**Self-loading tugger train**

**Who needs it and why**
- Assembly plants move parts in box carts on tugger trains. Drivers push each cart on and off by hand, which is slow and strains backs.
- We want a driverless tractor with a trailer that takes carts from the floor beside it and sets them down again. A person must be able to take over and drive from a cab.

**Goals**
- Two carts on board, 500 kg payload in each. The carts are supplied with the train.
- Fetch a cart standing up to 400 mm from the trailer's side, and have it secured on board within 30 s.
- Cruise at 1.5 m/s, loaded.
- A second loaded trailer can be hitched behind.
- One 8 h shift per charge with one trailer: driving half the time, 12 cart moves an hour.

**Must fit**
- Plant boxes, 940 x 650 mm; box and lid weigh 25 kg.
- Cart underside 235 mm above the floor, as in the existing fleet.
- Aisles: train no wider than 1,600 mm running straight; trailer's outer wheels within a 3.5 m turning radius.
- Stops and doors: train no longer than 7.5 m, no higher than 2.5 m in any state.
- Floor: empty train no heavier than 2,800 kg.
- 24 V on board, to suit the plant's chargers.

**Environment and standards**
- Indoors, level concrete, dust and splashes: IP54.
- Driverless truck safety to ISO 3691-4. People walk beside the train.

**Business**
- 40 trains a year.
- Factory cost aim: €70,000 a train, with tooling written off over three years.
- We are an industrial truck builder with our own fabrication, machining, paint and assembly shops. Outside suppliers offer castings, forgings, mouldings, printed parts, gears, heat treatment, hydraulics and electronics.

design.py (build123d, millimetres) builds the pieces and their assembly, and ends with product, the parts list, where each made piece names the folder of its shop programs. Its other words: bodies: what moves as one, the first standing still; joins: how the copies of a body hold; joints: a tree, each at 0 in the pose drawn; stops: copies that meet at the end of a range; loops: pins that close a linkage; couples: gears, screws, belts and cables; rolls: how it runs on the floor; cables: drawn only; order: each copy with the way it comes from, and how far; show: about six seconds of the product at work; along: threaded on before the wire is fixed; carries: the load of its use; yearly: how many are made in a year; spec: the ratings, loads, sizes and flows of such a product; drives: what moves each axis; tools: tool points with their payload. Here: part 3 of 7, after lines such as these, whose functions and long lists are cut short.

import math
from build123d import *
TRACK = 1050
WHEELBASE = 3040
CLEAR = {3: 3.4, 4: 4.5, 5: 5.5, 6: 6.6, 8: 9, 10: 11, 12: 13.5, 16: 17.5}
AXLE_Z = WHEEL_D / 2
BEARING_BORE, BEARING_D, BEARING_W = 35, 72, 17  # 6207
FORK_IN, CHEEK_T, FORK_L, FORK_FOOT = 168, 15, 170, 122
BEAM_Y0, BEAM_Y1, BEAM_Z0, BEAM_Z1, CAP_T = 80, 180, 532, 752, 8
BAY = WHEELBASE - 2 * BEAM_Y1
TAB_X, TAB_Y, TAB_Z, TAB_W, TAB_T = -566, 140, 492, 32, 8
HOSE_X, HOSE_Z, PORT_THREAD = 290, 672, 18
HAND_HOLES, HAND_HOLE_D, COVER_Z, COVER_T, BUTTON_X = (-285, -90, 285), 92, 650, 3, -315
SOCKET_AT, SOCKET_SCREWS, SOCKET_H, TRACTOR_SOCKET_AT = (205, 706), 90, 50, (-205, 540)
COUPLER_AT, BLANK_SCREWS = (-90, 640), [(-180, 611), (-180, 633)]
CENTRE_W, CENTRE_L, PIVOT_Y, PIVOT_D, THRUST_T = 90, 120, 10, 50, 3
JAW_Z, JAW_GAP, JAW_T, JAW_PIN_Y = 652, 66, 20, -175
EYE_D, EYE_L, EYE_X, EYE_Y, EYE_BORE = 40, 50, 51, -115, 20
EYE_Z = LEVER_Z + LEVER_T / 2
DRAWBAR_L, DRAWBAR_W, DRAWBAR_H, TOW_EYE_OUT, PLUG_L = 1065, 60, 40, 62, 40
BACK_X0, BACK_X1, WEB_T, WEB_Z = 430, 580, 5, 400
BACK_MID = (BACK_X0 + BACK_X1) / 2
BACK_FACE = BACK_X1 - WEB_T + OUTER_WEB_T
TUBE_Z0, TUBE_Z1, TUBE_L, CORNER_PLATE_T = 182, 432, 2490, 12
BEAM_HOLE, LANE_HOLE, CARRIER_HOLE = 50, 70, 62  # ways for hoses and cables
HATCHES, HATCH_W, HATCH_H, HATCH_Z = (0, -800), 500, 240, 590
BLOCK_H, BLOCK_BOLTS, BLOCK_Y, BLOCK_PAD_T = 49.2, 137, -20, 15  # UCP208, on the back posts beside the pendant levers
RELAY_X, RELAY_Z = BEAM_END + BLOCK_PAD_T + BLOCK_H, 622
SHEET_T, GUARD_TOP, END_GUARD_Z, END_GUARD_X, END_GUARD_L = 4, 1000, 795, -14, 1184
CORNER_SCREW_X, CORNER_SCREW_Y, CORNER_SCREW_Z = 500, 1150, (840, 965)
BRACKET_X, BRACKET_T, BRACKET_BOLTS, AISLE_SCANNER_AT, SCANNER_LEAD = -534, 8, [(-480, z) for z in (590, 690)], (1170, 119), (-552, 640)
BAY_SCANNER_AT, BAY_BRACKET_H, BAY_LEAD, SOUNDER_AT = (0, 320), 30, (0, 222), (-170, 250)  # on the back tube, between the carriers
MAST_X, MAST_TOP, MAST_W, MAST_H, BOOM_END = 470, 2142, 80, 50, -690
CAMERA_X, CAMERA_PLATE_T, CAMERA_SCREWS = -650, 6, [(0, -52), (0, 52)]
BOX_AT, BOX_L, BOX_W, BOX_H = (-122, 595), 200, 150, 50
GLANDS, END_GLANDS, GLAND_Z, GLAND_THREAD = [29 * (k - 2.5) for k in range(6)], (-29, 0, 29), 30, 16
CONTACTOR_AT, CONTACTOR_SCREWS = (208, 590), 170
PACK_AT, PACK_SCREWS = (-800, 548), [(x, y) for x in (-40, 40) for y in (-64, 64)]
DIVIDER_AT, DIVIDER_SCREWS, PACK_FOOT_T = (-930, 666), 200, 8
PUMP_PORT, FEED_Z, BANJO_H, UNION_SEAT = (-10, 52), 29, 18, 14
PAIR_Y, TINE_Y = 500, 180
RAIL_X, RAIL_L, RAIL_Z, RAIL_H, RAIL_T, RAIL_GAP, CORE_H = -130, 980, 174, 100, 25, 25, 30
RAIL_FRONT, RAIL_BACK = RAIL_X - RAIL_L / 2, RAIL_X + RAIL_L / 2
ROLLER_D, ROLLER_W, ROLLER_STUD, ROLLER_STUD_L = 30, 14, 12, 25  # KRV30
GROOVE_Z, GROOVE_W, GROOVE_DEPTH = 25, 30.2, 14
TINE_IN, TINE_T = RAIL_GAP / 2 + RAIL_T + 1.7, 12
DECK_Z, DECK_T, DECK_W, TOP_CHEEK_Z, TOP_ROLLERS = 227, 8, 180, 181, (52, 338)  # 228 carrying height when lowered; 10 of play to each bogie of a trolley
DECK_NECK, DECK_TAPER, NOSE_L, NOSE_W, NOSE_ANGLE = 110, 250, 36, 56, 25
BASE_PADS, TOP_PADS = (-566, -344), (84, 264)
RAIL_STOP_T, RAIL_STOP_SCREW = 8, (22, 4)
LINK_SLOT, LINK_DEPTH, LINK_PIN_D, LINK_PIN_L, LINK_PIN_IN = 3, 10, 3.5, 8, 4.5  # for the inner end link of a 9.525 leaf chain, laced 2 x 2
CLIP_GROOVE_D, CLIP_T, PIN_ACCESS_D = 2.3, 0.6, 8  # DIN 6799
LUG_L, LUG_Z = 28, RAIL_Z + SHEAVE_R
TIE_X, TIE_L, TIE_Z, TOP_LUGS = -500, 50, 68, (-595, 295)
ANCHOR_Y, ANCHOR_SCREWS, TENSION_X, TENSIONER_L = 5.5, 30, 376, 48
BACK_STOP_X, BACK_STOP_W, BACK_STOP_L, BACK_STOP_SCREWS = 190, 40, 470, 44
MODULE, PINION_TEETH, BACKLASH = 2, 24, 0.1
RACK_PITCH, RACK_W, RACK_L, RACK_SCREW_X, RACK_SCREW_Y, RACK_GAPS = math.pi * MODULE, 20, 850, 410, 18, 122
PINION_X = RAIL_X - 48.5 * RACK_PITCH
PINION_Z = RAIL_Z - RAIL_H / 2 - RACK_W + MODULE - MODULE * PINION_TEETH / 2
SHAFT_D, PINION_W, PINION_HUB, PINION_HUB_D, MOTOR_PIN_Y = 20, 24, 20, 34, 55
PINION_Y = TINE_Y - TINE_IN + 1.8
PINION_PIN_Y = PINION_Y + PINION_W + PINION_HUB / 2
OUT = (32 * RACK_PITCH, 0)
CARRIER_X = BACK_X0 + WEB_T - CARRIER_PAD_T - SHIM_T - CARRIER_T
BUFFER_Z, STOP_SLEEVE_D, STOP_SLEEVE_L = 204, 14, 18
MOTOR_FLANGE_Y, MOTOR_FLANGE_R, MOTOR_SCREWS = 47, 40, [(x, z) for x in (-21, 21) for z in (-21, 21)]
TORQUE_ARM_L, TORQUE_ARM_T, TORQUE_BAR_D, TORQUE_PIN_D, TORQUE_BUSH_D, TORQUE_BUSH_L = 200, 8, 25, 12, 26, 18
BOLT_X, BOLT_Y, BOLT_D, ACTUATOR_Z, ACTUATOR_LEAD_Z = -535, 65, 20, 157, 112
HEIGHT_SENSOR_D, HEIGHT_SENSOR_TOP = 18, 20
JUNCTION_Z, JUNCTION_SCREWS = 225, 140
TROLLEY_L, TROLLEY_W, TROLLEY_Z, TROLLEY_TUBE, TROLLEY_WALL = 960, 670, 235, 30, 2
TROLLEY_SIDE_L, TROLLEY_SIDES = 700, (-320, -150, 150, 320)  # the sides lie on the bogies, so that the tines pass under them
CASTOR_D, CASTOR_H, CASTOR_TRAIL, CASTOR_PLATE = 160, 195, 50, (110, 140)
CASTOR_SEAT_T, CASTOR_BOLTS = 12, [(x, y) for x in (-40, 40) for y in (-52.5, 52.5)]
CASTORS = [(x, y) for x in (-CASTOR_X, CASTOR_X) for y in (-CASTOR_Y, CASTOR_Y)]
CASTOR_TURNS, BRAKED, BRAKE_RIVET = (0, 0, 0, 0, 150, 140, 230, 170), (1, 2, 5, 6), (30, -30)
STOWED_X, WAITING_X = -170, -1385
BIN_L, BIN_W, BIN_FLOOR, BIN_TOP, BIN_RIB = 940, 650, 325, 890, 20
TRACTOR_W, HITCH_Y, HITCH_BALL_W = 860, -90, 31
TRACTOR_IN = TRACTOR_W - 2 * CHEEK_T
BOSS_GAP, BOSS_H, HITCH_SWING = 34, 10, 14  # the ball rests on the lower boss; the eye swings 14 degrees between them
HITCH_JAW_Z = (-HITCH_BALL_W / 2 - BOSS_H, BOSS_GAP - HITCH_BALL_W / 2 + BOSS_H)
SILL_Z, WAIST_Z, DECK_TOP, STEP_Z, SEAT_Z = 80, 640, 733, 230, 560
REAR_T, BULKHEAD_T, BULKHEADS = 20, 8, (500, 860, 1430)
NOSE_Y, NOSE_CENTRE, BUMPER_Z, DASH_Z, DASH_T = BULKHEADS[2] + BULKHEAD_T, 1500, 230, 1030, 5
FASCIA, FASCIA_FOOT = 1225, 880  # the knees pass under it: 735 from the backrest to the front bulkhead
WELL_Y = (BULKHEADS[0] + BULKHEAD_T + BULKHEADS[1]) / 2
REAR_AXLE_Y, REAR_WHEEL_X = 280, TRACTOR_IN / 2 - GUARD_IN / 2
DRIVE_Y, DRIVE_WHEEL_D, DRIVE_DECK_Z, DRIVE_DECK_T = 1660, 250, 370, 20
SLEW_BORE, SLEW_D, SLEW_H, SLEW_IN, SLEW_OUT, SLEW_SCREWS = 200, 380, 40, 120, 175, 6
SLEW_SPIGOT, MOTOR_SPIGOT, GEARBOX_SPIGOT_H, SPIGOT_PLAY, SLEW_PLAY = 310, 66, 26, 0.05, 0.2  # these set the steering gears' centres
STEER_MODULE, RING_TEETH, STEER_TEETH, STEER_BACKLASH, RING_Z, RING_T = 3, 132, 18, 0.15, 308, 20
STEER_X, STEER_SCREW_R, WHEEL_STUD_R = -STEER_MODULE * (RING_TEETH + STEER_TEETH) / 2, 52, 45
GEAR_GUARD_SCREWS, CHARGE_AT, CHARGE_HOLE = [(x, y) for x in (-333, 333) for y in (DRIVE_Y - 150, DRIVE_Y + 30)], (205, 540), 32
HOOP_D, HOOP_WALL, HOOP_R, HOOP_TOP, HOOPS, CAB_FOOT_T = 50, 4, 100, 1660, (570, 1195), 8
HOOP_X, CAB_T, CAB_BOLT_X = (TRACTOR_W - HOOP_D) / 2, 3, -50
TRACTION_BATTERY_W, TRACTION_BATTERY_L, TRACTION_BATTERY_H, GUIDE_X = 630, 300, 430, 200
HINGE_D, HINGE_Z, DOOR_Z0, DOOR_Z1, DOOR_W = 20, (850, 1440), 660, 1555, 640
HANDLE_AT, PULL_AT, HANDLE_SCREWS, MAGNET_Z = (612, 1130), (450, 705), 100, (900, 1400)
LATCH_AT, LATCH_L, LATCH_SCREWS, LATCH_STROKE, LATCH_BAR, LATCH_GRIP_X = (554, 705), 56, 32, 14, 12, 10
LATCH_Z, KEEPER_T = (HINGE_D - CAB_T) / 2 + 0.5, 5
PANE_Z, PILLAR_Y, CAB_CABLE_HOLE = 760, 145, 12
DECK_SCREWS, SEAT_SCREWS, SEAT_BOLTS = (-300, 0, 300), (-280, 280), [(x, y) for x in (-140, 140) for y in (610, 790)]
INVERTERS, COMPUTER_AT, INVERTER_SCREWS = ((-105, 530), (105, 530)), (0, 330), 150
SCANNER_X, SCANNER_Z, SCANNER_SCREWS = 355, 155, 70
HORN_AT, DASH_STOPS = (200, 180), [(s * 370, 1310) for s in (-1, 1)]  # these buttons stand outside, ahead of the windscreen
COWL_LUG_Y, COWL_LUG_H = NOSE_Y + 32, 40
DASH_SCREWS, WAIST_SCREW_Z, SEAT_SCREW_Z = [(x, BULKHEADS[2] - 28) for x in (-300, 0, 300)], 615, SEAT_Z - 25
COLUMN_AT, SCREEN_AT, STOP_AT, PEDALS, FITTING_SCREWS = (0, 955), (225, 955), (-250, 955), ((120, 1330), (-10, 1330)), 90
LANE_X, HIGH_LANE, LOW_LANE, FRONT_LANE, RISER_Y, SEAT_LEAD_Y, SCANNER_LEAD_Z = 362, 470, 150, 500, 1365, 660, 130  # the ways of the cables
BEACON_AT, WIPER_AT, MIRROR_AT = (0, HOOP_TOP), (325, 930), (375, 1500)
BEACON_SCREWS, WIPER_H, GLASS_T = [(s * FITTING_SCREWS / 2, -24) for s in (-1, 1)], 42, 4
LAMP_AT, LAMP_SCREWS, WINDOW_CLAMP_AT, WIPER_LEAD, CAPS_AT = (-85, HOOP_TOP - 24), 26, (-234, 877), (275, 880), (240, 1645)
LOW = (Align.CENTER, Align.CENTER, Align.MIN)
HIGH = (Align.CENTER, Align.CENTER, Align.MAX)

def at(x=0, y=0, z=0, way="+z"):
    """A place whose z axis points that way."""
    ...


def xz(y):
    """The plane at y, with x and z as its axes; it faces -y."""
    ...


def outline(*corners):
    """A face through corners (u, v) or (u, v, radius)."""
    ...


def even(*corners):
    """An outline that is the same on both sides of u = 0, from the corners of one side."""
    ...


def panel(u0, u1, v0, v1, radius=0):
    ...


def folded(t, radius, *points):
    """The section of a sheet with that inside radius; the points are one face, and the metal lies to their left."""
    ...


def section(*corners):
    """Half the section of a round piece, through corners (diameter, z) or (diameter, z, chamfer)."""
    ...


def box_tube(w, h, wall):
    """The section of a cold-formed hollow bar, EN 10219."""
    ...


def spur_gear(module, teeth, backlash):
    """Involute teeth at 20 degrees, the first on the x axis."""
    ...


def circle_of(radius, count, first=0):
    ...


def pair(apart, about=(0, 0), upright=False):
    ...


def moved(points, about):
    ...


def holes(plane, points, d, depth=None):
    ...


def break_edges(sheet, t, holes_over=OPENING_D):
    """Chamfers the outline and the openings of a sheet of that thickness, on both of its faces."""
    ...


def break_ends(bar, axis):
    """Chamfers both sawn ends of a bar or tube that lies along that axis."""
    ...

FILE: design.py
def make_chain_anchor():
    """Its two nuts tension both chains of a tine; they are reached with the forks out."""
    neck = 18 - TENSIONER_L
    with BuildPart() as anchor:
        revolve(section((0, neck), (8, neck), (8, 26, 0.6), (0, 26)), Axis.Z)
        extrude(Plane.XZ * panel(-6, 6, -TENSIONER_L, neck, 2), LINK_PIN_L / 2, both=True)
        with Locations((0, 0, -TENSIONER_L)):
            Box(14, LINK_SLOT, 2 * LINK_DEPTH, mode=Mode.SUBTRACT)
        holes(Plane.XZ, [(0, LINK_PIN_IN - TENSIONER_L)], LINK_PIN_D)
    return anchor.part


def make_chain_pin():
    """It is a light drive fit; its head bears on z = 0, and a clip keeps it in."""
    d, groove = LINK_PIN_D + 0.02, -LINK_PIN_L - 0.05
    with BuildPart() as pin:
        revolve(section((0, groove - 1.6), (d, groove - 1.6, 0.3), (d, groove - CLIP_T - 0.04), (CLIP_GROOVE_D, groove - CLIP_T - 0.04), (CLIP_GROOVE_D, groove), (d, groove), (d, 0), (5.5, 0), (5.5, 1, 0.3), (0, 1)), Axis.Z)
    return pin.part


def make_chain_clip():
    with BuildPart() as clip:
        Cylinder(3, CLIP_T, align=LOW)
        Hole(CLIP_GROOVE_D / 2)
        extrude(even((0.97, 0), (0.97, 1), (2, 3)), CLIP_T, mode=Mode.SUBTRACT)
    return clip.part


def make_deck(broken=True):
    """Its nose ramps under a trolley that stands low, and its taper centres one that stands aside."""
    front, half, neck = -RAIL_L / 2, DECK_W / 2, DECK_NECK / 2
    nose = Pos(front, 0) * Rot(0, -NOSE_ANGLE, 0)
    tip = (nose * Pos(-NOSE_L, 0)).position
    with BuildPart() as deck:
        extrude(Plane.XZ * folded(DECK_T, 10, (tip.X, tip.Z), (front, 0), (-front, 0)), half, both=True)
        for s in (-1, 1):
            extrude(outline((front - 2 * NOSE_L, s * neck), (front + 10, s * neck), (front + DECK_TAPER, s * half), (front - 2 * NOSE_L, s * half)), NOSE_L, both=True, mode=Mode.SUBTRACT)
            extrude(nose * outline((-6, s * neck), (-NOSE_L, s * NOSE_W / 2), (-NOSE_L, s * neck)), 2 * DECK_T, both=True, mode=Mode.SUBTRACT)
        holes(Plane.XY, pair(BACK_STOP_SCREWS, (BACK_STOP_X - RAIL_X, 0), True), 8)
        if broken:
            break_edges(deck, DECK_T)
    return deck.part


def back_stop_screws():
    return [p for y in (-TINE_Y, TINE_Y) for p in pair(BACK_STOP_SCREWS, (0, y), True)]


def make_back_stop():
    """It ties the tines of a pair together, and the lock bolts hold the trolley against it."""
    with BuildPart() as stop:
        extrude(panel(-BACK_STOP_W / 2, BACK_STOP_W / 2, -BACK_STOP_L / 2, BACK_STOP_L / 2, 6), TINE_T)
        holes(Plane.XY, back_stop_screws(), CLEAR[8])
    return stop.part


def make_top_cheek(broken=True):
    with BuildPart() as cheek:
        extrude(Plane.XZ * outline((RAIL_FRONT + 6, DECK_Z), (RAIL_FRONT + 6, DECK_Z - 15, 6), (RAIL_FRONT + 90, TOP_CHEEK_Z, 30), (RAIL_BACK - 2, TOP_CHEEK_Z, 6), (RAIL_BACK - 2, DECK_Z)), TINE_T / 2, both=True)
        holes(Plane.XZ, [(x, RAIL_Z + GROOVE_Z) for x in (*TOP_ROLLERS, *TOP_PADS)], ROLLER_STUD)
        holes(Plane.XZ, [(x + s * (LUG_L / 2 - LINK_PIN_IN), LUG_Z) for x, s in zip(TOP_LUGS, (1, -1))], PIN_ACCESS_D)  # the chains' pins go in and out here
        if broken:
            break_edges(cheek, TINE_T)
    return cheek.part


def lug_outline():
    return Plane.XZ * even((LUG_L / 2, LUG_Z - 11, 4), (LUG_L / 2, DECK_Z))


def make_chain_lug():
    with BuildPart() as lug:
        extrude(lug_outline(), LINK_PIN_L / 2, both=True)
        with Locations((LUG_L / 2, 0, LUG_Z)):
            Box(2 * LINK_DEPTH, LINK_SLOT, 2 * (DECK_Z - LUG_Z), mode=Mode.SUBTRACT)
        holes(Plane.XZ, [(LUG_L / 2 - LINK_PIN_IN, LUG_Z)], LINK_PIN_D)
    return lug.part


def make_pinion():
    with BuildPart() as pinion:
        extrude(spur_gear(MODULE, PINION_TEETH, BACKLASH), PINION_W)
        Cylinder(PINION_HUB_D / 2, PINION_W + PINION_HUB, align=LOW)
        Hole(SHAFT_D / 2)
        holes(Plane.XZ, [(0, PINION_W + PINION_HUB / 2)], 6)
    return pinion.part


def make_cross_shaft():
    half = PINION_Y + PINION_W + PINION_HUB
    with BuildPart() as shaft:
        revolve(section((0, -half), (SHAFT_D - 0.05, -half, 1), (SHAFT_D - 0.05, half, 1), (0, half)), Axis.Z)
        holes(Plane.XZ, [(0, z) for z in (-PINION_PIN_Y, MOTOR_PIN_Y, PINION_PIN_Y)], 6)
    return shaft.part


def make_fork_gearmotor():
    front, back, worm = PINION_X - 41, PINION_X + 45, PINION_Z + 40
    with BuildPart() as motor:
        extrude(Plane.XZ * outline((front, PINION_Z - 41, 6), (back, PINION_Z - 41, 30), (back, worm + 42, 6), (front, worm + 42, 6)), 44, both=True)
        with Locations(at(PINION_X, 0, PINION_Z, "+y")):
            Cylinder(MOTOR_FLANGE_R, 2 * MOTOR_FLANGE_Y)
        with Locations(at(back, 0, worm, "+x")):
            Cylinder(30, 24, align=LOW)
            with Locations((0, 0, 24)):
                Cylinder(45, 190, align=LOW)
                Cylinder(40, 236, align=LOW)  # brake
                Cylinder(26, 266, align=LOW)  # encoder
        holes(Plane.XZ, [(PINION_X, PINION_Z)], 35.1)
        with Locations(at(PINION_X, 0, PINION_Z, "+y")):
            Cylinder(31, 24.2, mode=Mode.SUBTRACT)
        holes(xz(-MOTOR_FLANGE_Y), moved(MOTOR_SCREWS, (PINION_X, PINION_Z)), 6, 14)
    return motor.part


def make_gearmotor_output():
    with BuildPart() as output:
        revolve(section((SHAFT_D, -46), (35, -46), (35, -12), (61, -12), (61, 12), (35, 12), (35, MOTOR_PIN_Y + 10), (SHAFT_D, MOTOR_PIN_Y + 10, 0.5)), Axis.Z)
        holes(Plane.XZ, [(0, MOTOR_PIN_Y)], 6)
    return output.part


def make_torque_arm():
    with BuildPart() as arm:
        extrude(outline((-MOTOR_FLANGE_R, -MOTOR_FLANGE_R - 3, 36), (TORQUE_ARM_L + 24, -22, 20), (TORQUE_ARM_L + 24, 22, 20), (-MOTOR_FLANGE_R, MOTOR_FLANGE_R + 3, 36)), TORQUE_ARM_T)
        Hole(18)
        holes(Plane.XY, MOTOR_SCREWS, CLEAR[6])
        holes(Plane.XY, [(TORQUE_ARM_L, 0)], TORQUE_BUSH_D)
    return arm.part


def make_torque_pin():
    """It screws into the base cheek, whose face is z = 0."""
    shoulder = TINE_Y - TINE_IN - TINE_T - MOTOR_FLANGE_Y - (TORQUE_ARM_T + TORQUE_BUSH_L) / 2
    tip = shoulder + TORQUE_BUSH_L + 3
    with BuildPart() as pin:
        revolve(section((0, -TINE_T - 2), (12, -TINE_T - 2, 1.2), (12, -4), (9.4, -4), (9.4, 0), (TORQUE_BAR_D, 0, 0.5), (TORQUE_BAR_D, shoulder, 2), (TORQUE_PIN_D, shoulder), (TORQUE_PIN_D, tip, 1.5), (0, tip)), Axis.Z)
        holes(Plane.XZ, [(0, shoulder - 15)], 6)  # for a tommy bar
    return pin.part


def make_buffer():
    high = CARRIER_X - RAIL_BACK - RAIL_STOP_T
    with BuildPart() as buffer:
        revolve(section((0, -23), (8, -23, 0.6), (8, 0), (40, 0), (40, high, 2), (0, high)), Axis.Z)
    return buffer.part


def make_proximity_switch():
    with BuildPart() as switch:
        revolve(section((0, -TINE_T), (12, -TINE_T, 0.5), (12, 40, 1), (0, 40)), Axis.Z)
        with BuildSketch():
            RegularPolygon(8.5, 6, major_radius=False)
        extrude(amount=4)
    return switch.part


def make_height_sensor():
    """It looks down at the floor, and so reads the lift."""
    with BuildPart() as sensor:
        revolve(section((0, -40), (HEIGHT_SENSOR_D, -40, 0.5), (HEIGHT_SENSOR_D, HEIGHT_SENSOR_TOP, 1), (0, HEIGHT_SENSOR_TOP)), Axis.Z)
        with BuildSketch():
            RegularPolygon(12, 6, major_radius=False)
        extrude(amount=4)
    return sensor.part


# Trolley

def trolley_tube(length, high=TROLLEY_Z - CASTOR_H):
    with BuildPart() as tube:
        extrude(box_tube(high, TROLLEY_TUBE, TROLLEY_WALL), length / 2, both=True)
        break_ends(tube, Axis.Z)
    return tube.part


def make_trolley_side():
    return trolley_tube(TROLLEY_SIDE_L, TROLLEY_TUBE)


def make_trolley_end():
    return trolley_tube(TROLLEY_W)


def make_trolley_link():
    return trolley_tube(CASTOR_PLATE[1])


def make_castor_seat():
    with BuildPart() as seat:
        Box(*CASTOR_PLATE, CASTOR_SEAT_T, align=LOW)
        holes(Plane.XY, CASTOR_BOLTS, 10)
    return seat.part


def make_trolley_corner():
    with BuildPart() as corner:
        extrude(folded(3, 3, (0, -90), (0, 0), (-90, 0)), 60)
        fillet([e for e in corner.edges().group_by(Axis.Z)[-1] if min(e.center().X, e.center().Y) < -89], 14)
        holes(Plane.XZ, [(-50, 30)], 26)
        holes(Plane.YZ, [(-50, 30)], 26)
    return corner.part


def make_castor_plate():
    with BuildPart() as plate:
        extrude(panel(-CASTOR_PLATE[0] / 2, CASTOR_PLATE[0] / 2, -CASTOR_PLATE[1] / 2, CASTOR_PLATE[1] / 2, 10), -4)
        revolve(section((0, -4), (72, -4), (80, -11), (0, -11)), Axis.Z)
        holes(Plane.XY, CASTOR_BOLTS, CLEAR[10])
    return plate.part


def make_castor_fork():
    axle = CASTOR_D / 2 - CASTOR_H
    with BuildPart() as fork:
        extrude(Plane.XZ * outline((42, -18), (-42, -18), (-CASTOR_TRAIL - 20, axle - 18, 14), (-CASTOR_TRAIL + 12, axle - 18, 12), (42, -40)), 33.5, both=True)
        with Locations((0, 0, -22)):
            Box(300, 59, 300, align=HIGH, mode=Mode.SUBTRACT)
        revolve(section((0, -11), (80, -11), (86, -18), (0, -18)), Axis.Z)
        with Locations(at(-CASTOR_TRAIL, 0, axle, "+y")):
            Cylinder(6, 80)
        holes(Plane.XZ, [BRAKE_RIVET], 8)
    return fork.part


def make_castor_brake():
    x, z = BRAKE_RIVET
    with BuildPart() as pedal:
        extrude(Plane.XZ * outline((42, -20), (62, -40, 10), (77, -100, 4), (92, -104), (92, -108), (74, -104, 6), (57, -46, 10), (42, -38)), 33.5, both=True)
        extrude(Plane.XZ * outline((42, z + 7), (x - 7, z + 7, 6), (x - 7, z - 7, 6), (42, z - 7)), 29, both=True)
        with Locations(at(x, 0, z, "+y")):
            Cylinder(4, 67)
        with Locations(*[at(x, s * 33.5, z, way) for s, way in ((-1, "-y"), (1, "+y"))]):
            Cylinder(6.5, 2, align=LOW)
    return pedal.part


def make_castor_wheel():
    r = CASTOR_D / 2
    with BuildPart() as wheel:
        side = [(6.1, 29), (16, 29), (20, 10), (r - 30, 10, 4), (r - 24, 25), (r, 25, 8)]
        revolve(Plane.XZ * outline(*side, *[(c[0], -c[1], *c[2:]) for c in reversed(side)]), Axis.Z)
    return wheel.part

def make_pallet_box():
    w, l, foot = BIN_W / 2, BIN_L / 2, TROLLEY_Z
    with BuildPart() as box:
        extrude(Plane.XY.offset(BIN_FLOOR) * panel(BIN_RIB - w, w - BIN_RIB, BIN_RIB - l, l - BIN_RIB, 20), BIN_TOP - BIN_FLOOR)
        for z in (BIN_FLOOR, 425, 525, 625, 680, 735, 790, 840):
            extrude(Plane.XY.offset(z) * panel(-w, w, -l, l, 34), 6)
        with Locations((0, -l, BIN_FLOOR), (0, l, BIN_FLOOR)):
            Box(420, 2 * BIN_RIB, 190, align=LOW, mode=Mode.SUBTRACT)
        with Locations(*[(0, y, BIN_FLOOR) for y in (-410, -355, -215, -72, 72, 215, 355, 410)]):
            Box(BIN_W, 6, 520, align=LOW)
        with Locations(*[(x, 0, BIN_FLOOR) for x in (-265, -213, 213, 265)]):
            Box(6, BIN_L, 520, align=LOW)
        with Locations((0, 0, 525)):
            Box(6, BIN_L, 320, align=LOW)
        extrude(Plane.YZ * even((l, 525), (l, 560), (l - 14, 581)), 165, both=True)  # label holder
        with Locations(*[(x, 0, BIN_FLOOR) for x in (-108, 0, 108)]):
            Box(4, BIN_L - 2 * BIN_RIB + 6, 520, align=LOW)
        for s in (-1, 1):  # a diamond of ribs on each long side
            for z_near, z_far in ((625, 531), (331, 425)):
                extrude(Plane.YZ * outline((s * 72, z_near), (s * 82, z_near), (s * 215, z_far), (s * 205, z_far)), w - 4, both=True)
        with Locations((0, 0, 846)):  # short ribs under the rim
            with GridLocations(0, 48, 1, 17):
                Box(BIN_W - 8, 4, 14, align=LOW)
            with GridLocations(54, 0, 9, 1):
                Box(4, BIN_L - 8, 14, align=LOW)
        for a, b in ((a, b) for a in (-1, 1) for b in (-1, 1)):  # gussets at the feet
            extrude(Plane.YZ.offset(a * (w - 14)) * outline((b * (l - 114), foot + 45), (b * (l - 170), BIN_FLOOR), (b * (l - 114), BIN_FLOOR)), 3, both=True)
        with Locations((0, 0, foot)), GridLocations(BIN_W - 118, BIN_L - 118, 2, 2):
            Box(108, 108, BIN_FLOOR - foot, align=LOW)
        extrude(Plane.XY.offset(BIN_FLOOR + 8) * panel(BIN_RIB + 6 - w, w - BIN_RIB - 6, BIN_RIB + 6 - l, l - BIN_RIB - 6, 14), BIN_TOP, mode=Mode.SUBTRACT)
    return box.part


def make_pallet_lid():
    w, l = BIN_W / 2 + 6, BIN_L / 2 + 6
    with BuildPart() as lid:
        extrude(Plane.XY.offset(-30) * panel(-w, w, -l, l, 36), 38)
        extrude(panel(BIN_RIB + 5 - w, w - BIN_RIB - 5, BIN_RIB + 5 - l, l - BIN_RIB - 5, 21), -30, mode=Mode.SUBTRACT)
        for x in (-135, 135):
            extrude(Pos(x, 0, 8) * panel(-80, 80, -375, 375, 12), 10)
        with Locations((0, 0, 8)), GridLocations(2 * w - 36, 2 * l - 190, 2, 2):
            Box(20, 110, 14, align=LOW)
    return lid.part


# Tractor chassis: the origin is on the floor under its rear face

def make_tractor_side(broken=True):
    door = (BULKHEADS[1] + 20, HOOPS[1] - 45)
    with BuildPart() as side:
        extrude(Plane.YZ * outline((0, SILL_Z, 10), (NOSE_Y, SILL_Z), (NOSE_Y, WAIST_Z), (door[1], WAIST_Z, 10), (door[1], STEP_Z, 50), (door[0], STEP_Z, 50), (door[0], WAIST_Z, 10),
                                   (HOOPS[0] - 45, WAIST_Z), (HOOPS[0] - 45, DECK_TOP), (0, DECK_TOP, 40)), CHEEK_T / 2, both=True)
        holes(Plane.YZ, [(REAR_AXLE_Y, AXLE_Z)], BEARING_BORE + 0.4)
        if broken:
            break_edges(side, CHEEK_T)
    return side.part


def make_wheel_cheek(broken=True):
    with BuildPart() as cheek:
        extrude(Plane.YZ * panel(REAR_T, BULKHEADS[0], SILL_Z + 20, 290), CHEEK_T / 2, both=True)
        holes(Plane.YZ, [(REAR_AXLE_Y, AXLE_Z)], BEARING_BORE + 0.4)
        if broken:
            break_edges(cheek, CHEEK_T)
    return cheek.part


def cross_wall(top=WAIST_Z):
    return Plane.XZ * panel(-TRACTOR_IN / 2, TRACTOR_IN / 2, SILL_Z, top)


def make_rear_plate(broken=True):
    with BuildPart() as plate:
        extrude(cross_wall(), -REAR_T)
        holes(Plane.XZ, [(x, WAIST_SCREW_Z) for x in DECK_SCREWS], 6)
        holes(Plane.XZ, [TRACTOR_SOCKET_AT], 25)
        holes(Plane.XZ, [CHARGE_AT], CHARGE_HOLE)
        holes(Plane.XZ, [*pair(SOCKET_SCREWS, TRACTOR_SOCKET_AT), *pair(SOCKET_SCREWS, CHARGE_AT)], 6)
        if broken:
            break_edges(plate, REAR_T)
    return plate.part


def make_rear_bulkhead(broken=True):
    with BuildPart() as wall:
        extrude(cross_wall(), -BULKHEAD_T)
        holes(Plane.XZ, [p for u in (*INVERTERS, COMPUTER_AT) for p in pair(INVERTER_SCREWS, u)], 6)
        holes(Plane.XZ, pair(2 * LANE_X, (0, HIGH_LANE)), LANE_HOLE)
        if broken:
            break_edges(wall, BULKHEAD_T)
    return wall.part


def make_middle_bulkhead(broken=True):
    with BuildPart() as wall:
        extrude(cross_wall(SEAT_Z - 6), -BULKHEAD_T)
        holes(Plane.XZ, [(x, SEAT_SCREW_Z) for x in SEAT_SCREWS], 6)
        holes(Plane.XZ, pair(2 * LANE_X, (0, LOW_LANE)), LANE_HOLE)
        if broken:
            break_edges(wall, BULKHEAD_T)
    return wall.part


def make_front_bulkhead(broken=True):
    top = DASH_Z - DASH_T
    with BuildPart() as wall:
        extrude(Plane.YZ * folded(BULKHEAD_T, 10, (BULKHEAD_T, SILL_Z), (BULKHEAD_T, top), (-50, top)), TRACTOR_IN / 2, both=True)
        holes(Plane.XY.offset(top), moved(DASH_SCREWS, (0, -BULKHEADS[2])), 6)
        holes(Plane.XZ, [p for s in (-1, 1) for p in pair(SCANNER_SCREWS, (s * SCANNER_X, SCANNER_Z))], CLEAR[6])
        holes(Plane.XZ, [*pair(2 * SCANNER_X, (0, SCANNER_LEAD_Z)), HORN_AT], 12)
        holes(Plane.XZ, pair(FITTING_SCREWS, HORN_AT), 6)
        holes(Plane.XZ, pair(2 * LANE_X, (0, FRONT_LANE)), LANE_HOLE)
        if broken:
            break_edges(wall, BULKHEAD_T)
    return wall.part


def make_battery_floor():
    with BuildPart() as floor:
        Box(TRACTOR_IN, BULKHEADS[1] - BULKHEADS[0] - BULKHEAD_T, 12, align=LOW)
    return floor.part


def make_battery_guide():
    """It leads the battery down into its well, and leaves it 2 of play."""
    wide = BULKHEADS[1] - WELL_Y - TRACTION_BATTERY_L / 2 - 2
    with BuildPart() as guide:
        extrude(Plane.YZ * outline((0, 0), (0, 120), (-4, 120), (-wide, 50), (-wide, 0)), TINE_T / 2, both=True)
    return guide.part


def make_foot_board():
    with BuildPart() as board:
        extrude(panel(-TRACTOR_IN / 2, TRACTOR_IN / 2, BULKHEADS[1] + BULKHEAD_T, BULKHEADS[2]), -BULKHEAD_T)
        holes(Plane.XY, [p for pedal in PEDALS for p in pair(FITTING_SCREWS, pedal)], 6)
        holes(Plane.XY, PEDALS, 16)
        holes(Plane.XY, pair(2 * LANE_X, (0, RISER_Y)), LANE_HOLE)
    return board.part


def nose(inset, rear=NOSE_Y):
    r = TRACTOR_W / 2 - inset
    return (-r, rear), (-r, NOSE_CENTRE + r), (r, NOSE_CENTRE + r), (r, rear)


def make_drive_deck(stock=0):
    r = TRACTOR_W / 2 - 10
    with BuildPart() as deck:
        extrude(even((r, NOSE_Y), (r, NOSE_CENTRE + r, r)), DRIVE_DECK_T)
        holes(Plane.XY, [(0, DRIVE_Y)], SLEW_SPIGOT - 2 * stock)
        holes(Plane.XY, moved(circle_of(SLEW_OUT, SLEW_SCREWS, 30), (0, DRIVE_Y)), CLEAR[10])
        holes(Plane.XY, [(STEER_X, DRIVE_Y)], MOTOR_SPIGOT - 2 * stock)
        holes(Plane.XY, GEAR_GUARD_SCREWS, 6)
        holes(Plane.XY, moved(circle_of(STEER_SCREW_R, 4, 45), (STEER_X, DRIVE_Y)), 8)
    return deck.part


def make_gear_guard():
    """It closes the room round the steering gears from below, and drops over wheel and gearbox."""
    floor, wall, r, rear, top = RING_Z - 5, 315, TRACTOR_W / 2 - 14, NOSE_Y + 2, DRIVE_DECK_Z
    with BuildPart() as guard:
        extrude(xz(rear) * folded(3, 3, (wall + 32, top), (wall, top), (wall, floor), (-wall, floor), (-wall, top), (-wall - 32, top)), rear - NOSE_CENTRE - r)
        for s in (-1, 1):
            extrude(panel(s * (wall - 4), s * r, DRIVE_Y + 105, NOSE_CENTRE + r), top, mode=Mode.SUBTRACT)
            extrude(Plane.XY.offset(top - 8) * panel(s * (wall - 4), s * r, DRIVE_Y + 55, NOSE_CENTRE + r), 8, mode=Mode.SUBTRACT)
        extrude(even((r, rear), (r, NOSE_CENTRE + r, r)), top, mode=Mode.INTERSECT)
        holes(Plane.XY, [(0, DRIVE_Y)], 370)
        holes(Plane.XY, GEAR_GUARD_SCREWS, CLEAR[6])
    return guard.part


def make_bumper(broken=True):
    with BuildPart() as bumper:
        extrude(folded(10, TRACTOR_W / 2 - 10, *nose(10)), DRIVE_DECK_Z + DRIVE_DECK_T - BUMPER_Z)
        if broken:
            break_edges(bumper, 10)
    return bumper.part


def make_hitch_jaw():
    with BuildPart() as jaw:
        extrude(even((75, 0), (24, HITCH_Y - 30, 26)), JAW_T / 2, both=True)
        holes(Plane.XY, [(0, HITCH_Y)], 25)
    return jaw.part


def make_hitch_boss():
    """Its cone leads the tow ball in, and leaves the eye room to swing."""
    with BuildPart() as boss:
        revolve(section((25, 0), (44, 0), (44, 5), (33, BOSS_H), (25, BOSS_H)), Axis.Z)
    return boss.part


def make_cowl(broken=True):
    """With its four screws out, it draws off forward and bares motors and brake; dash and cab stay on."""
    foot = DRIVE_DECK_Z + DRIVE_DECK_T
    high = DASH_Z - DASH_T - foot
    with BuildPart() as cowl:
        extrude(folded(2, TRACTOR_W / 2 - 2, *nose(2, FASCIA + 12)), high - 1)
        extrude(Plane.YZ * panel(FASCIA, NOSE_Y, 0, WAIST_Z - foot), TRACTOR_W, both=True, mode=Mode.SUBTRACT)  # it stands on the sides
        holes(Plane.YZ, pair(high - COWL_LUG_H, (COWL_LUG_Y, high / 2), True), CLEAR[6])
        if broken:
            break_edges(cowl, 2)
    return cowl.part


def make_cowl_lug():
    with BuildPart() as lug:
        Box(COWL_LUG_H, COWL_LUG_H, BULKHEAD_T, align=HIGH)
        Hole(3)
    return lug.part


def make_dash(broken=True):
    r = TRACTOR_W / 2
    with BuildPart() as dash:
        extrude(Plane.YZ * folded(DASH_T, 5, (NOSE_CENTRE + r + 1, DASH_Z), (FASCIA, DASH_Z), (FASCIA, FASCIA_FOOT)), r, both=True)
        extrude(even((r, FASCIA - 1), (r, NOSE_CENTRE + r, r)), DASH_Z, mode=Mode.INTERSECT)
        holes(Plane.XY.offset(DASH_Z), DASH_SCREWS, CLEAR[6])
        holes(Plane.XY.offset(DASH_Z), DASH_STOPS, 22.4)
        holes(xz(FASCIA), [*pair(FITTING_SCREWS, COLUMN_AT), *pair(FITTING_SCREWS, SCREEN_AT)], CLEAR[6])
        holes(xz(FASCIA), [COLUMN_AT, SCREEN_AT, STOP_AT], 22.4)
        if broken:
            break_edges(dash, DASH_T)
    return dash.part


def make_deck_cover(broken=True):
    with BuildPart() as cover:
        extrude(Plane.YZ * folded(2, 40, (0, WAIST_SCREW_Z - 20), (0, DECK_TOP), (HOOPS[0] - 30, DECK_TOP)), TRACTOR_W / 2, both=True)
        holes(Plane.XZ, [(x, WAIST_SCREW_Z) for x in DECK_SCREWS], CLEAR[6])
        if broken:
            break_edges(cover, 2)
    return cover.part


def make_seat_plate():
    step, front = BULKHEADS[0] + 36, BULKHEADS[1] + BULKHEAD_T
    with BuildPart() as plate:
        extrude(Plane.YZ * folded(SHEET_T, 5, (BULKHEADS[0], WAIST_Z), (step, WAIST_Z), (step, SEAT_Z), (front, SEAT_Z), (front, SEAT_SCREW_Z - 20)), HOOP_X - 85, both=True)
        holes(xz(front), [(x, SEAT_SCREW_Z) for x in SEAT_SCREWS], CLEAR[6])
        holes(Plane.XY, [(0, SEAT_LEAD_Y)], 16)
        holes(Plane.XY, SEAT_BOLTS, CLEAR[8])
    return plate.part


# Cab

def make_cab_foot():
    with BuildPart() as foot:
        extrude(panel(CAB_BOLT_X - 18, HOOP_D / 2, -28, 28, 4), CAB_FOOT_T)
        Hole(15)
        holes(Plane.XY, [(CAB_BOLT_X, 0)], CLEAR[10])
    return foot.part


def make_cab_lug():
    with BuildPart() as lug:
        extrude(panel(CAB_BOLT_X - 18, TRACTOR_IN / 2 - HOOP_X, -28, 28), -12)
        holes(Plane.XY, [(CAB_BOLT_X, 0)], 10)
        holes(Plane.XY, [(-6, 0)], 12)  # the cable to the beacon runs inside the hoop
    return lug.part


def make_cab_hoop():
    foot = WAIST_Z + CAB_FOOT_T
    with BuildPart() as hoop:
        with BuildLine(Plane.XZ):
            FilletPolyline((-HOOP_X, foot), (-HOOP_X, HOOP_TOP), (HOOP_X, HOOP_TOP), (HOOP_X, foot), radius=HOOP_R)
        with BuildSketch(Plane((-HOOP_X, 0, foot))):
            Circle(HOOP_D / 2)
            Circle(HOOP_D / 2 - HOOP_WALL, mode=Mode.SUBTRACT)
        sweep()
        holes(xz(-HOOP_D / 2), [(0, HOOP_TOP)], 10, 8)
    return hoop.part


def make_roof(broken=True):
    r, x, top = HOOP_R + HOOP_D / 2, TRACTOR_W / 2, HOOP_TOP + HOOP_D / 2
    with BuildPart() as roof:
        extrude(xz(HOOPS[0]) * folded(2, r, (-x, DOOR_Z1 - 30), (-x, top), (x, top), (x, DOOR_Z1 - 30)), HOOPS[0] - HOOPS[1])
        if broken:
            break_edges(roof, 2)
    return roof.part


def cab_wall(foot):
    return Plane.XZ * even((HOOP_X + 14, foot, 10), (HOOP_X + 14, HOOP_TOP + 14, HOOP_R + 14))


def rear_window(lap):
    return even((190 + lap / 2, 880 - lap, 40), (290 + lap, 1000 - lap, 30), (355 + lap, 1010 - lap, 20), (355 + lap, 1545 + lap, 60), (150, 1612 + lap, 300))


def windscreen(lap):
    return even((345 + lap, DASH_Z + 50 - lap, 40), (345 + lap, 1605 + lap, 70))


def door_window(lap):
    return outline((45 - lap, PANE_Z - lap, 40), (DOOR_W - 65 + lap, PANE_Z - lap, 40), (DOOR_W - 65 + lap, DOOR_Z1 - 55 + lap, 40), (45 - lap, DOOR_Z1 - 55 + lap, 70))


def make_cab_back(broken=True):
    with BuildPart() as back:
        extrude(cab_wall(DECK_TOP + 5), CAB_T)
        extrude(Plane.XZ * rear_window(0), CAB_T, mode=Mode.SUBTRACT)
        holes(Plane.XZ, [*moved(BEACON_SCREWS, BEACON_AT), *pair(FITTING_SCREWS / 2, WIPER_AT), *pair(LAMP_SCREWS, LAMP_AT), WINDOW_CLAMP_AT], CLEAR[5])
        holes(Plane.XZ, [BEACON_AT, WIPER_LEAD], CAB_CABLE_HOLE)
        if broken:
            break_edges(back, CAB_T)
    return back.part


def make_cab_front(broken=True):
    with BuildPart() as front:
        extrude(cab_wall(DASH_Z + 2), -CAB_T)
        extrude(Plane.XZ * windscreen(0), -CAB_T, mode=Mode.SUBTRACT)
        holes(Plane.XZ, [p for s in (-1, 1) for p in pair(FITTING_SCREWS / 2, (s * MIRROR_AT[0], MIRROR_AT[1]), True)], CLEAR[5])
        if broken:
            break_edges(front, CAB_T)
    return front.part


def make_door(broken=True):
    """The origin is on its hinge line."""
    edge = HINGE_D / 2 - 0.2
    with BuildPart() as door:
        extrude(Plane.YZ * outline((edge, DOOR_Z0, 30), (DOOR_W, DOOR_Z0, 30), (DOOR_W, DOOR_Z1, 60), (edge, DOOR_Z1, 70)), CAB_T / 2, both=True)
        extrude(Plane.YZ * (door_window(0) - panel(PILLAR_Y - 15, PILLAR_Y + 15, DOOR_Z0, DOOR_Z1)), CAB_T, both=True, mode=Mode.SUBTRACT)
        holes(Plane.YZ, [*pair(HANDLE_SCREWS, HANDLE_AT, True), *pair(HANDLE_SCREWS, PULL_AT), *pair(LATCH_SCREWS, LATCH_AT, True)], CLEAR[6])
        extrude(Plane.YZ * Pos(*LATCH_AT) * latch_slot(1), CAB_T, both=True, mode=Mode.SUBTRACT)
        for z in HINGE_Z:
            extrude(Plane.YZ * panel(0, HINGE_D / 2 + 4, z - 78, z + 1), CAB_T, both=True, mode=Mode.SUBTRACT)
        if broken:
            break_edges(door, CAB_T)
    return door.part


def make_glass(shape):
    with BuildPart() as glass:
        extrude(shape, GLASS_T)
    return glass.part


def make_hinge_pin():
    with BuildPart() as half:
        revolve(section((0, -40), (HINGE_D, -40, 4), (HINGE_D, 0), (10, 0), (10, 28, 1), (0, 28)), Axis.Z)
    return half.part


def make_hinge_barrel():
    with BuildPart() as half:
        revolve(section((10.1, 0), (HINGE_D - 0.4, 0), (HINGE_D - 0.4, 40, 4), (0, 40), (0, 30), (10.1, 30)), Axis.Z)
    return half.part


def make_door_handle():
    with BuildPart() as handle:
        extrude(Plane.XZ * even((HANDLE_SCREWS / 2 + 10, 0), (HANDLE_SCREWS / 2 + 10, 36, 14)), 10, both=True)
        extrude(Plane.XZ * even((HANDLE_SCREWS / 2 - 10, 0), (HANDLE_SCREWS / 2 - 10, 24, 6)), 10, both=True, mode=Mode.SUBTRACT)
        holes(Plane.XY, pair(HANDLE_SCREWS), 6, 14)
    return handle.part


def latch_slot(play=0):
    """The way of the bolt's grip."""
    return panel(LATCH_GRIP_X - LATCH_STROKE - 4 - play, LATCH_GRIP_X + 4 + play, -5.2 - play, 5.2 + play, 1)


def make_door_latch():
    """It lies on the door's inner face, z = 0, and its bolt shoots along x."""
    with BuildPart() as case:
        extrude(panel(-LATCH_L / 2, LATCH_L / 2, -23, 23, 4), LATCH_Z + LATCH_BAR + 4)
        with Locations((2, 0, LATCH_Z + LATCH_BAR / 2)):
            Box(LATCH_L, LATCH_BAR + 0.2, LATCH_BAR + 0.2, mode=Mode.SUBTRACT)
        extrude(latch_slot(), LATCH_L, mode=Mode.SUBTRACT)
        holes(Plane.XY, pair(LATCH_SCREWS, upright=True), 6, 14)
    return case.part


def make_latch_bolt():
    """Its bevel rides over the keeper as the door shuts; its grip stands out inside and outside."""
    tip, tail, top = LATCH_L / 2 + LATCH_STROKE + 1, LATCH_STROKE + 3 - LATCH_L / 2, LATCH_Z + LATCH_BAR
    with BuildPart() as bolt:
        extrude(Plane.XZ * outline((tail, LATCH_Z), (tip, LATCH_Z), (tip, LATCH_Z + 1), (tip - LATCH_STROKE, top), (tail, top)), LATCH_BAR / 2, both=True)
        extrude(Plane.XY.offset(-25) * panel(LATCH_GRIP_X - 4, LATCH_GRIP_X + 4, -5, 5, 2), 70)
    return bolt.part


def make_latch_keeper():
    """It is welded on the front hoop, and the bolt catches 12 behind it."""
    with BuildPart() as keeper:
        extrude(panel(LATCH_L / 2 + 3, HOOPS[1] - HOOPS[0] - LATCH_AT[0] + 10, -20, 20, 3), -KEEPER_T)
    return keeper.part


def make_door_magnet():
    with BuildPart() as magnet:
        Cylinder(10, (HINGE_D - CAB_T) / 2, align=LOW)
    return magnet.part


def make_beacon():
    """The bracket lies on z = 0, and the lamp stands along +y."""
    with BuildPart() as beacon:
        extrude(panel(-FITTING_SCREWS / 2 - 10, FITTING_SCREWS / 2 + 10, -31, 10, 3), 3)
        extrude(Plane.YZ * outline((10, 0), (-10, 0), (-10, 12), (-62, 12), (-62, 100), (-54, 100), (-54, 20), (10, 20)), 24, both=True)
        with Locations(at(0, -54, 66, "+y")):
            Cylinder(40, 86, align=LOW)
        fillet(beacon.edges().filter_by(GeomType.CIRCLE).sort_by(Axis.Y)[-1], 18)
        holes(Plane.XY, BEACON_SCREWS, CLEAR[5], 4)
    return beacon.part


def make_work_lamp():
    """The bracket lies on z = 0, and the lamp hangs below it."""
    with BuildPart() as lamp:
        extrude(panel(-LAMP_SCREWS / 2 - 9, LAMP_SCREWS / 2 + 9, -7, 9, 3), 3)
        extrude(Plane.YZ * outline((9, 0), (-5, 0), (-5, 12), (-40, 12), (-40, 20), (9, 20)), 5, both=True)
        with Locations((0, -64, 12)):
            Cone(30, 42, 26, align=LOW)
            with Locations((0, 0, 26)):
                Cylinder(42, 20, align=LOW)
        holes(Plane.XY, pair(LAMP_SCREWS), CLEAR[5], 4)
    return lamp.part


def make_window_trim():
    with BuildPart() as trim:
        extrude(rear_window(15) - rear_window(-3), 1.5)
    return trim.part


def make_window_clamp():
    with BuildPart() as clamp:
        revolve(section((0, 0), (30, 0), (30, 22, 4), (0, 22)), Axis.Z)
        extrude(Plane.XY.offset(GLASS_T + 1.5) * panel(0, 42, -9, 16, 8), 9)
        holes(Plane.XY, [(0, 0)], 5, 12)
    return clamp.part


def make_cover_cap():
    with BuildPart() as cap:
        revolve(section((0, 0), (35, 0), (35, 1), (26, 3), (0, 3)), Axis.Z)
    return cap.part


def make_wiper_motor():
    with BuildPart() as motor:
        extrude(panel(-32, 32, -14, 14, 5), 3)
        extrude(panel(-15, 15, -35, 35, 8), WIPER_H)
        holes(Plane.XY, pair(FITTING_SCREWS / 2), CLEAR[5])
        holes(Plane.XY.offset(WIPER_H), [(0, 0)], 8.1, 30)
    return motor.part


def make_wiper_arm():
    """Spindle, arm and blade, parked upright."""
    with BuildPart() as arm:
        revolve(section((0, WIPER_H - 28), (8, WIPER_H - 28), (8, WIPER_H), (22, WIPER_H), (22, WIPER_H + 12, 3), (0, WIPER_H + 12)), Axis.Z)
        extrude(Plane.YZ * outline((0, WIPER_H + 3), (60, WIPER_H + 3), (355, 22), (355, 12), (385, 12), (385, 24), (60, WIPER_H + 11), (0, WIPER_H + 11)), 5, both=True)
        extrude(Plane.YZ * outline((170, GLASS_T), (570, GLASS_T), (570, 10), (370, 18), (170, 10)), 3, both=True)
    return arm.part


def make_mirror():
    with BuildPart() as part:
        extrude(panel(-8, 12, -32, 32, 4), 3)
        extrude(panel(-8, 120, -7, 7, 3), 14)
        extrude(panel(100, 190, -85, 85, 25), 36)
        holes(Plane.XY, pair(FITTING_SCREWS / 2, upright=True), CLEAR[5])
    return part.part


def make_seat():
    y = HOOPS[0] + 20
    with BuildPart() as seat:
        extrude(panel(-170, 170, y, y + 240, 15), 40)
        extrude(Plane.YZ * outline((y, 40, 10), (y + 400, 40, 30), (y + 410, 135, 40), (y + 105, 115, 30), (y + 65, 560, 35), (y - 25, 560, 35)), 225, both=True)
        holes(Plane.XY, SEAT_BOLTS, 8, 16)
    return seat.part


def make_steering_column():
    """Its foot lies on z = 0; the shaft leans toward +y."""
    with BuildPart() as column:
        extrude(panel(-60, 60, -40, 40, 8), 30)
        with Locations(Location((0, 0, 26), (-55, 0, 0))):
            Cylinder(28, 170, align=LOW)
        holes(Plane.XY, pair(FITTING_SCREWS), 6, 14)
    return column.part


def make_steering_wheel():
    with BuildPart() as wheel:
        revolve(section((0, 0), (60, 0), (60, 40, 6), (40, 40), (40, 45, 2), (0, 45)), Axis.Z)  # hub and horn push
        with Locations((0, 0, 28)):
            Torus(112, 13)
            with PolarLocations(66, 3, 90):
                Box(84, 22, 10)
    return wheel.part


def make_touchscreen():
    with BuildPart() as screen:
        extrude(panel(-100, 100, -70, 70, 10), 36)
        extrude(Plane.XY.offset(35) * panel(-86, 86, -56, 56), 1, mode=Mode.SUBTRACT)
        holes(Plane.XY, pair(FITTING_SCREWS), 6, 14)
    return screen.part


def make_stop_button():
    with BuildPart() as button:
        revolve(section((0, -45), (20, -45), (20, -14), (22, -13), (22, 0), (30, 0), (30, 22), (40, 24), (40, 38, 6), (0, 38)), Axis.Z)
    return button.part


def make_pedal():
    with BuildPart() as pedal:
        extrude(panel(-55, 55, -15, 15, 4), 4)
        extrude(Plane.YZ * outline((-90, 0), (70, 0), (70, 75, 6), (-90, 14, 4)), 32, both=True)
        holes(Plane.XY, pair(FITTING_SCREWS), CLEAR[6])
    return pedal.part


# Tractor drive

def make_traction_battery():
    with BuildPart() as battery:
        extrude(panel(-TRACTION_BATTERY_W / 2, TRACTION_BATTERY_W / 2, -TRACTION_BATTERY_L / 2, TRACTION_BATTERY_L / 2, 6), TRACTION_BATTERY_H)
        with Locations((0, 0, TRACTION_BATTERY_H)), GridLocations(560, 0, 2, 1):
            Box(8, 70, 28, align=LOW)  # lifting eyes
        holes(Plane.YZ, [(0, TRACTION_BATTERY_H + 14)], 16)
    return battery.part


def make_scanner():
    with BuildPart() as scanner:
        extrude(panel(-52, 52, -58, 0, 6), 110)
        extrude(panel(-52, 52, -58, 58, 6), 34)
        with Locations(at(0, 0, 66, "+y")):
            Cone(38, 46, 58, align=LOW)
        holes(Plane.XY, pair(SCANNER_SCREWS), 6, 14)
    return scanner.part


def make_slew_outer():
    race, spigot = SLEW_IN + SLEW_OUT, SLEW_SPIGOT - SLEW_PLAY
    with BuildPart() as outer:
        revolve(section((race + 0.2, 0), (SLEW_D, 0, 1), (SLEW_D, SLEW_H, 1), (spigot, SLEW_H), (spigot, SLEW_H + 5, 1), (race + 0.2, SLEW_H + 5),
                        (race + 0.2, 29), (race + 20.2, 19), (race + 0.2, 9)), Axis.Z)
        holes(Plane.XY, circle_of(SLEW_OUT, SLEW_SCREWS, 30), 10)
    return outer.part


def make_slew_inner():
    race = SLEW_IN + SLEW_OUT
    with BuildPart() as inner:
        revolve(section((SLEW_BORE, -2, 1), (race, -2), (race, 9), (race + 20, 19), (race, 29), (race, SLEW_H - 2), (SLEW_BORE, SLEW_H - 2, 1)), Axis.Z)
        holes(Plane.XY, circle_of(SLEW_IN, SLEW_SCREWS), CLEAR[10])
    return inner.part


def make_ring_gear():
    with BuildPart() as gear:
        extrude(spur_gear(STEER_MODULE, RING_TEETH, STEER_BACKLASH), RING_T)
        Hole(SLEW_BORE / 2)
        holes(Plane.XY, circle_of(SLEW_IN, SLEW_SCREWS), CLEAR[10])
    return gear.part


def make_gearbox():
    axle, spigot, top = DRIVE_WHEEL_D / 2, SLEW_BORE - SPIGOT_PLAY, RING_Z + GEARBOX_SPIGOT_H
    with BuildPart() as case:
        revolve(section((0, RING_Z - 48), (220, RING_Z - 48, 8), (230, RING_Z - 18), (270, RING_Z - 18), (270, RING_Z), (spigot, RING_Z), (spigot, top, 1), (0, top)), Axis.Z)
        extrude(Plane.YZ.offset(58) * even((88, axle - 88, 88), (88, axle + 60, 80), (60, RING_Z - 30)), 100)
        with Locations(at(58, 0, axle, "+x")):
            Cylinder(25.05, 80, align=LOW, mode=Mode.SUBTRACT)
            with Locations((0, 0, 50)):
                Cylinder(76, 24.2, mode=Mode.SUBTRACT)
        holes(Plane.XY.offset(RING_Z), circle_of(SLEW_IN, SLEW_SCREWS), 10, 18)
    return case.part


def make_gearbox_output():
    with BuildPart() as output:
        revolve(section((0, 6), (50, 6, 1), (50, 20), (120, 20), (120, 38), (50, 38), (50, 96), (130, 96), (150, 108), (150, 120), (50, 120), (50, 136), (0, 136)), Axis.Z)
        holes(Plane.XY.offset(20), circle_of(WHEEL_STUD_R, 5), 12, 18)
    return output.part


def make_traction_motor():
    with BuildPart() as motor:
        revolve(section((0, 0), (180, 0), (180, 290, 8), (0, 290)), Axis.Z)
        with Locations((0, 0, 85)), PolarLocations(92, 24):
            Box(14, 5, 180, align=LOW)
    return motor.part


def make_motor_brake():
    with BuildPart() as brake:
        revolve(section((0, 0), (140, 0), (140, 52, 3), (60, 52), (60, 78, 3), (0, 78)), Axis.Z)
    return brake.part


def make_drive_wheel():
    with BuildPart() as wheel:
        revolve(section((50.2, 8), (170, 8), (176, -50), (DRIVE_WHEEL_D, -50, 6), (DRIVE_WHEEL_D, 50, 6), (176, 50), (170, 20), (50.2, 20)), Axis.Z)
        holes(Plane.XY, circle_of(WHEEL_STUD_R, 5), CLEAR[12])
    return wheel.part


def make_steering_motor():
    with BuildPart() as motor:
        revolve(section((20.1, -10), (MOTOR_SPIGOT - SPIGOT_PLAY, -10, 1), (MOTOR_SPIGOT - SPIGOT_PLAY, 0), (124, 0), (124, 10), (80, 10), (80, 270, 4), (56, 270), (56, 300, 3),
                        (0, 300), (0, 60), (40.1, 60), (40.1, 39.8), (20.1, 39.8)), Axis.Z)
        holes(Plane.XY, circle_of(STEER_SCREW_R, 4, 45), CLEAR[8], 11)
    return motor.part


def make_steering_shaft():
    foot = RING_Z - DRIVE_DECK_Z - DRIVE_DECK_T - 2
    with BuildPart() as shaft:
        revolve(section((0, foot), (19.98, foot, 1), (19.98, 40), (40, 40), (40, 59.8), (0, 59.8)), Axis.Z)
        holes(Plane.XZ, [(0, foot + PINION_W + PINION_HUB / 2)], 6)
    return shaft.part


def make_steering_pinion():
    with BuildPart() as pinion:
        extrude(spur_gear(STEER_MODULE, STEER_TEETH, STEER_BACKLASH), PINION_W)
        Cylinder(PINION_HUB_D / 2, PINION_W + PINION_HUB, align=LOW)
        Hole(SHAFT_D / 2)
        holes(Plane.XZ, [(0, PINION_W + PINION_HUB / 2)], 6)
    return pinion.part


# Where the copies stand

def on(frames, *places):
    return [f * p for f in frames for p in places]


def over(points, z=0, way="+z"):
    return [at(x, y, z, way) for x, y in points]


def mirrored(x, y, z):
    """At both ends of the trailer, for a piece that is turned over at the front."""
    return [Pos(x, y - WHEELBASE / 2, z), Pos(x, WHEELBASE / 2 - y, z) * Rot(180, 0, 0)]


def facing(origin, x_dir, z_dir):
    x_dir, z_dir = Vector(x_dir).normalized(), Vector(z_dir)
    return Location(Plane(origin, x_dir, z_dir - x_dir * z_dir.dot(x_dir)))


def on_web(y, z):
    return facing((BACK_X1 - WEB_T, y, z), (0, -1, 0), (-1, 0, 0))


def on_tube(y, z):
    return facing((BACK_X0 + WEB_T, y, z), (0, -1, 0), (-1, 0, 0))


def axis_of(place, local=(0, 0, 1)):
    return (place * Pos(*local)).position - place.position


HERE, SIDES, BOTH = Location(), (-1, 1), (Rot(0, 0, 0), Rot(0, 0, 180))
ALONG_Y = {-1: "-y", 1: "+y"}
ALONG_X = {-1: "-x", 1: "+x"}
ALONG_Z = {-1: "-z", 1: "+z"}
ENDS = [Pos(0, -WHEELBASE / 2), Pos(0, WHEELBASE / 2) * Rot(0, 0, 180)]
CORNERS = [Pos(s * TRACK / 2, 0) * e for e in ENDS for s in SIDES]
PIVOTS = on(ENDS, Pos(0, PIVOT_Y))
PENDANTS = [Pos(RELAY_X, 0) * e for e in ENDS]
BLOCKS = mirrored(RELAY_X, BLOCK_Y, RELAY_Z)
END_GUARDS = [Pos(END_GUARD_X, 0) * e for e in ENDS]
PORTS = [Pos(s * HOSE_X, 0) * e * at(0, BEAM_Y0, HOSE_Z, "-y") for e in ENDS for s in SIDES] + on(ENDS, at(COUPLER_AT[0], BEAM_Y0, COUPLER_AT[1], "-y"))
COVERS = mirrored(0, BEAM_Y1, COVER_Z)
BUTTONS = on(COVERS, at(BUTTON_X, COVER_T, 0, "+y"))
AISLE_SCANNER = facing((BRACKET_X, *AISLE_SCANNER_AT), (0, 1, 0), (-1, 0, 0))
BAY_BRACKET = on_tube(*BAY_SCANNER_AT)
BEAM_TABS = [facing((TAB_X, s * (WHEELBASE / 2 - TAB_Y), TAB_Z), (0, 0, 1), (-1, 0, 0)) for s in SIDES]
BAY_SCANNER = BAY_BRACKET * at(z=BAY_BRACKET_H)
STOP_BOXES = [*[facing((BACK_FACE + 2 * SHEET_T, s * CORNER_SCREW_Y, sum(CORNER_SCREW_Z) / 2), (0, 0, 1), (1, 0, 0)) for s in SIDES],
              *[facing((END_GUARD_X - CORNER_SCREW_X, s * (BAY / 2 + SHEET_T), sum(CORNER_SCREW_Z) / 2), (0, 0, 1), (0, s, 0)) for s in (1, -1)]]
STOP_BOX_EARS = on(STOP_BOXES, *over(pair(CORNER_SCREW_Z[1] - CORNER_SCREW_Z[0])))
ANGLES = mirrored(BACK_FACE + SHEET_T, BEAM_Y1 - SHEET_T, sum(CORNER_SCREW_Z) / 2)
BOOM = at(BOOM_END, 0, MAST_TOP - MAST_H / 2, "+x") * Rot(0, 0, 180)
CAMERA = at(CAMERA_X, 0, MAST_TOP - MAST_H - CAMERA_PLATE_T, "-z")
BOX = on_web(*BOX_AT)
BOX_GLANDS = [*on(on([BOX], *BOTH), *[at(x, -BOX_W / 2, GLAND_Z, "-y") for x in GLANDS]), *[BOX * at(BOX_L / 2, y, GLAND_Z, "+x") for y in END_GLANDS]]
JUNCTIONS = [facing((CARRIER_X, y, JUNCTION_Z), (0, -1, 0), (-1, 0, 0)) for y in (-PAIR_Y, PAIR_Y)]
CONTACTOR = on_web(*CONTACTOR_AT) * Rot(0, 0, 90)
DIVIDER = on_web(*DIVIDER_AT)
BANJO = on_web(*PACK_AT) * facing((*PUMP_PORT, FEED_Z), (-1, 0, 0), (0, 1, 0))
HATCH_PLACES = [facing((BACK_X0, y, HATCH_Z), (0, -1, 0), (-1, 0, 0)) for y in HATCHES]
PAIRS = [Pos(0, s * PAIR_Y) for s in SIDES]
TINES = [(p * Pos(0, s * TINE_Y), s, out) for p, out in zip(PAIRS, OUT) for s in SIDES]
BASES = [t for t, s, out in TINES]
TAIL_SHIMS = on(BASES, at(BACK_MID, 0, TUBE_Z0, "-z"))
MIDDLES = [t * Pos(RAIL_X - out, 0, RAIL_Z) for t, s, out in TINES]
TOPS = [t * Pos(-2 * out, 0) for t, s, out in TINES]
BACK_STOPS = [p * Pos(BACK_STOP_X - 2 * out, 0, DECK_Z + DECK_T) for p, out in zip(PAIRS, OUT)]
RACKS = [m * BOTH[s > 0] for m, (t, s, out) in zip(MIDDLES, TINES)]
STOPS = [m * Pos(RACK_SCREW_X, s * RACK_SCREW_Y, -RAIL_H / 2 - STOP_SLEEVE_L) for m, (t, s, out) in zip(MIDDLES, TINES)]
LOCKS = on(PAIRS, *[Pos(BOLT_X, s * BOLT_Y) for s in SIDES])
TROLLEYS = [Pos(STOWED_X - 2 * OUT[0], -PAIR_Y), Pos(WAITING_X, PAIR_Y)]

CASTOR_PLACES = on(TROLLEYS, *over(CASTORS, CASTOR_H))
CASTOR_FORKS = [c * Rot(0, 0, turn) for c, turn in zip(CASTOR_PLACES, CASTOR_TURNS)]
DRAWBAR = Pos(0, WHEELBASE / 2 - EYE_Y, EYE_Z)
HITCH = DRAWBAR * Pos(0, DRAWBAR_L)
HITCH_PIN = HITCH * at(z=HITCH_JAW_Z[1] + JAW_T)
TRACTOR = Pos(0, HITCH.position.Y - HITCH_Y)
DRIVE = TRACTOR * Pos(0, DRIVE_Y)
DRIVE_AXLE = DRIVE * at(z=DRIVE_WHEEL_D / 2, way="+x")
STEERER = DRIVE * Pos(STEER_X, 0, DRIVE_DECK_Z + DRIVE_DECK_T)
STEER_PINION = DRIVE * Pos(STEER_X, 0, RING_Z - 2) * Rot(0, 0, 180 / STEER_TEETH)
HUBS = on(CORNERS, at(z=AXLE_Z, way="+x")) + [TRACTOR * at(s * REAR_WHEEL_X, REAR_AXLE_Y, AXLE_Z, "+x") for s in SIDES]
CAB_FEET = [TRACTOR * Pos(s * HOOP_X, y, WAIST_Z) * BOTH[s < 0] for y in HOOPS for s in SIDES]
DOORS = [TRACTOR * Pos(s * (TRACTOR_W + HINGE_D) / 2, HOOPS[0]) for s in SIDES]
CAB_BACK, CAB_FRONT = HOOPS[0] - HOOP_D / 2 - CAB_T, HOOPS[1] + HOOP_D / 2 + CAB_T
SOCKETS = on(ENDS, at(SOCKET_AT[0], BEAM_Y0, SOCKET_AT[1], "-y")) + [TRACTOR * at(TRACTOR_SOCKET_AT[0], 0, TRACTOR_SOCKET_AT[1], "-y")]
MIRRORS = [TRACTOR * at(s * MIRROR_AT[0], CAB_FRONT, MIRROR_AT[1], "+y") * BOTH[s < 0] for s in SIDES]
SCANNERS = [TRACTOR * at(s * SCANNER_X, NOSE_Y, SCANNER_Z, "+y") * BOTH[1] for s in SIDES]
SOUNDERS = [on_tube(*SOUNDER_AT), TRACTOR * at(HORN_AT[0], NOSE_Y, HORN_AT[1], "+y")]
DASH_BUTTONS = on([TRACTOR], *over(DASH_STOPS, DASH_Z))
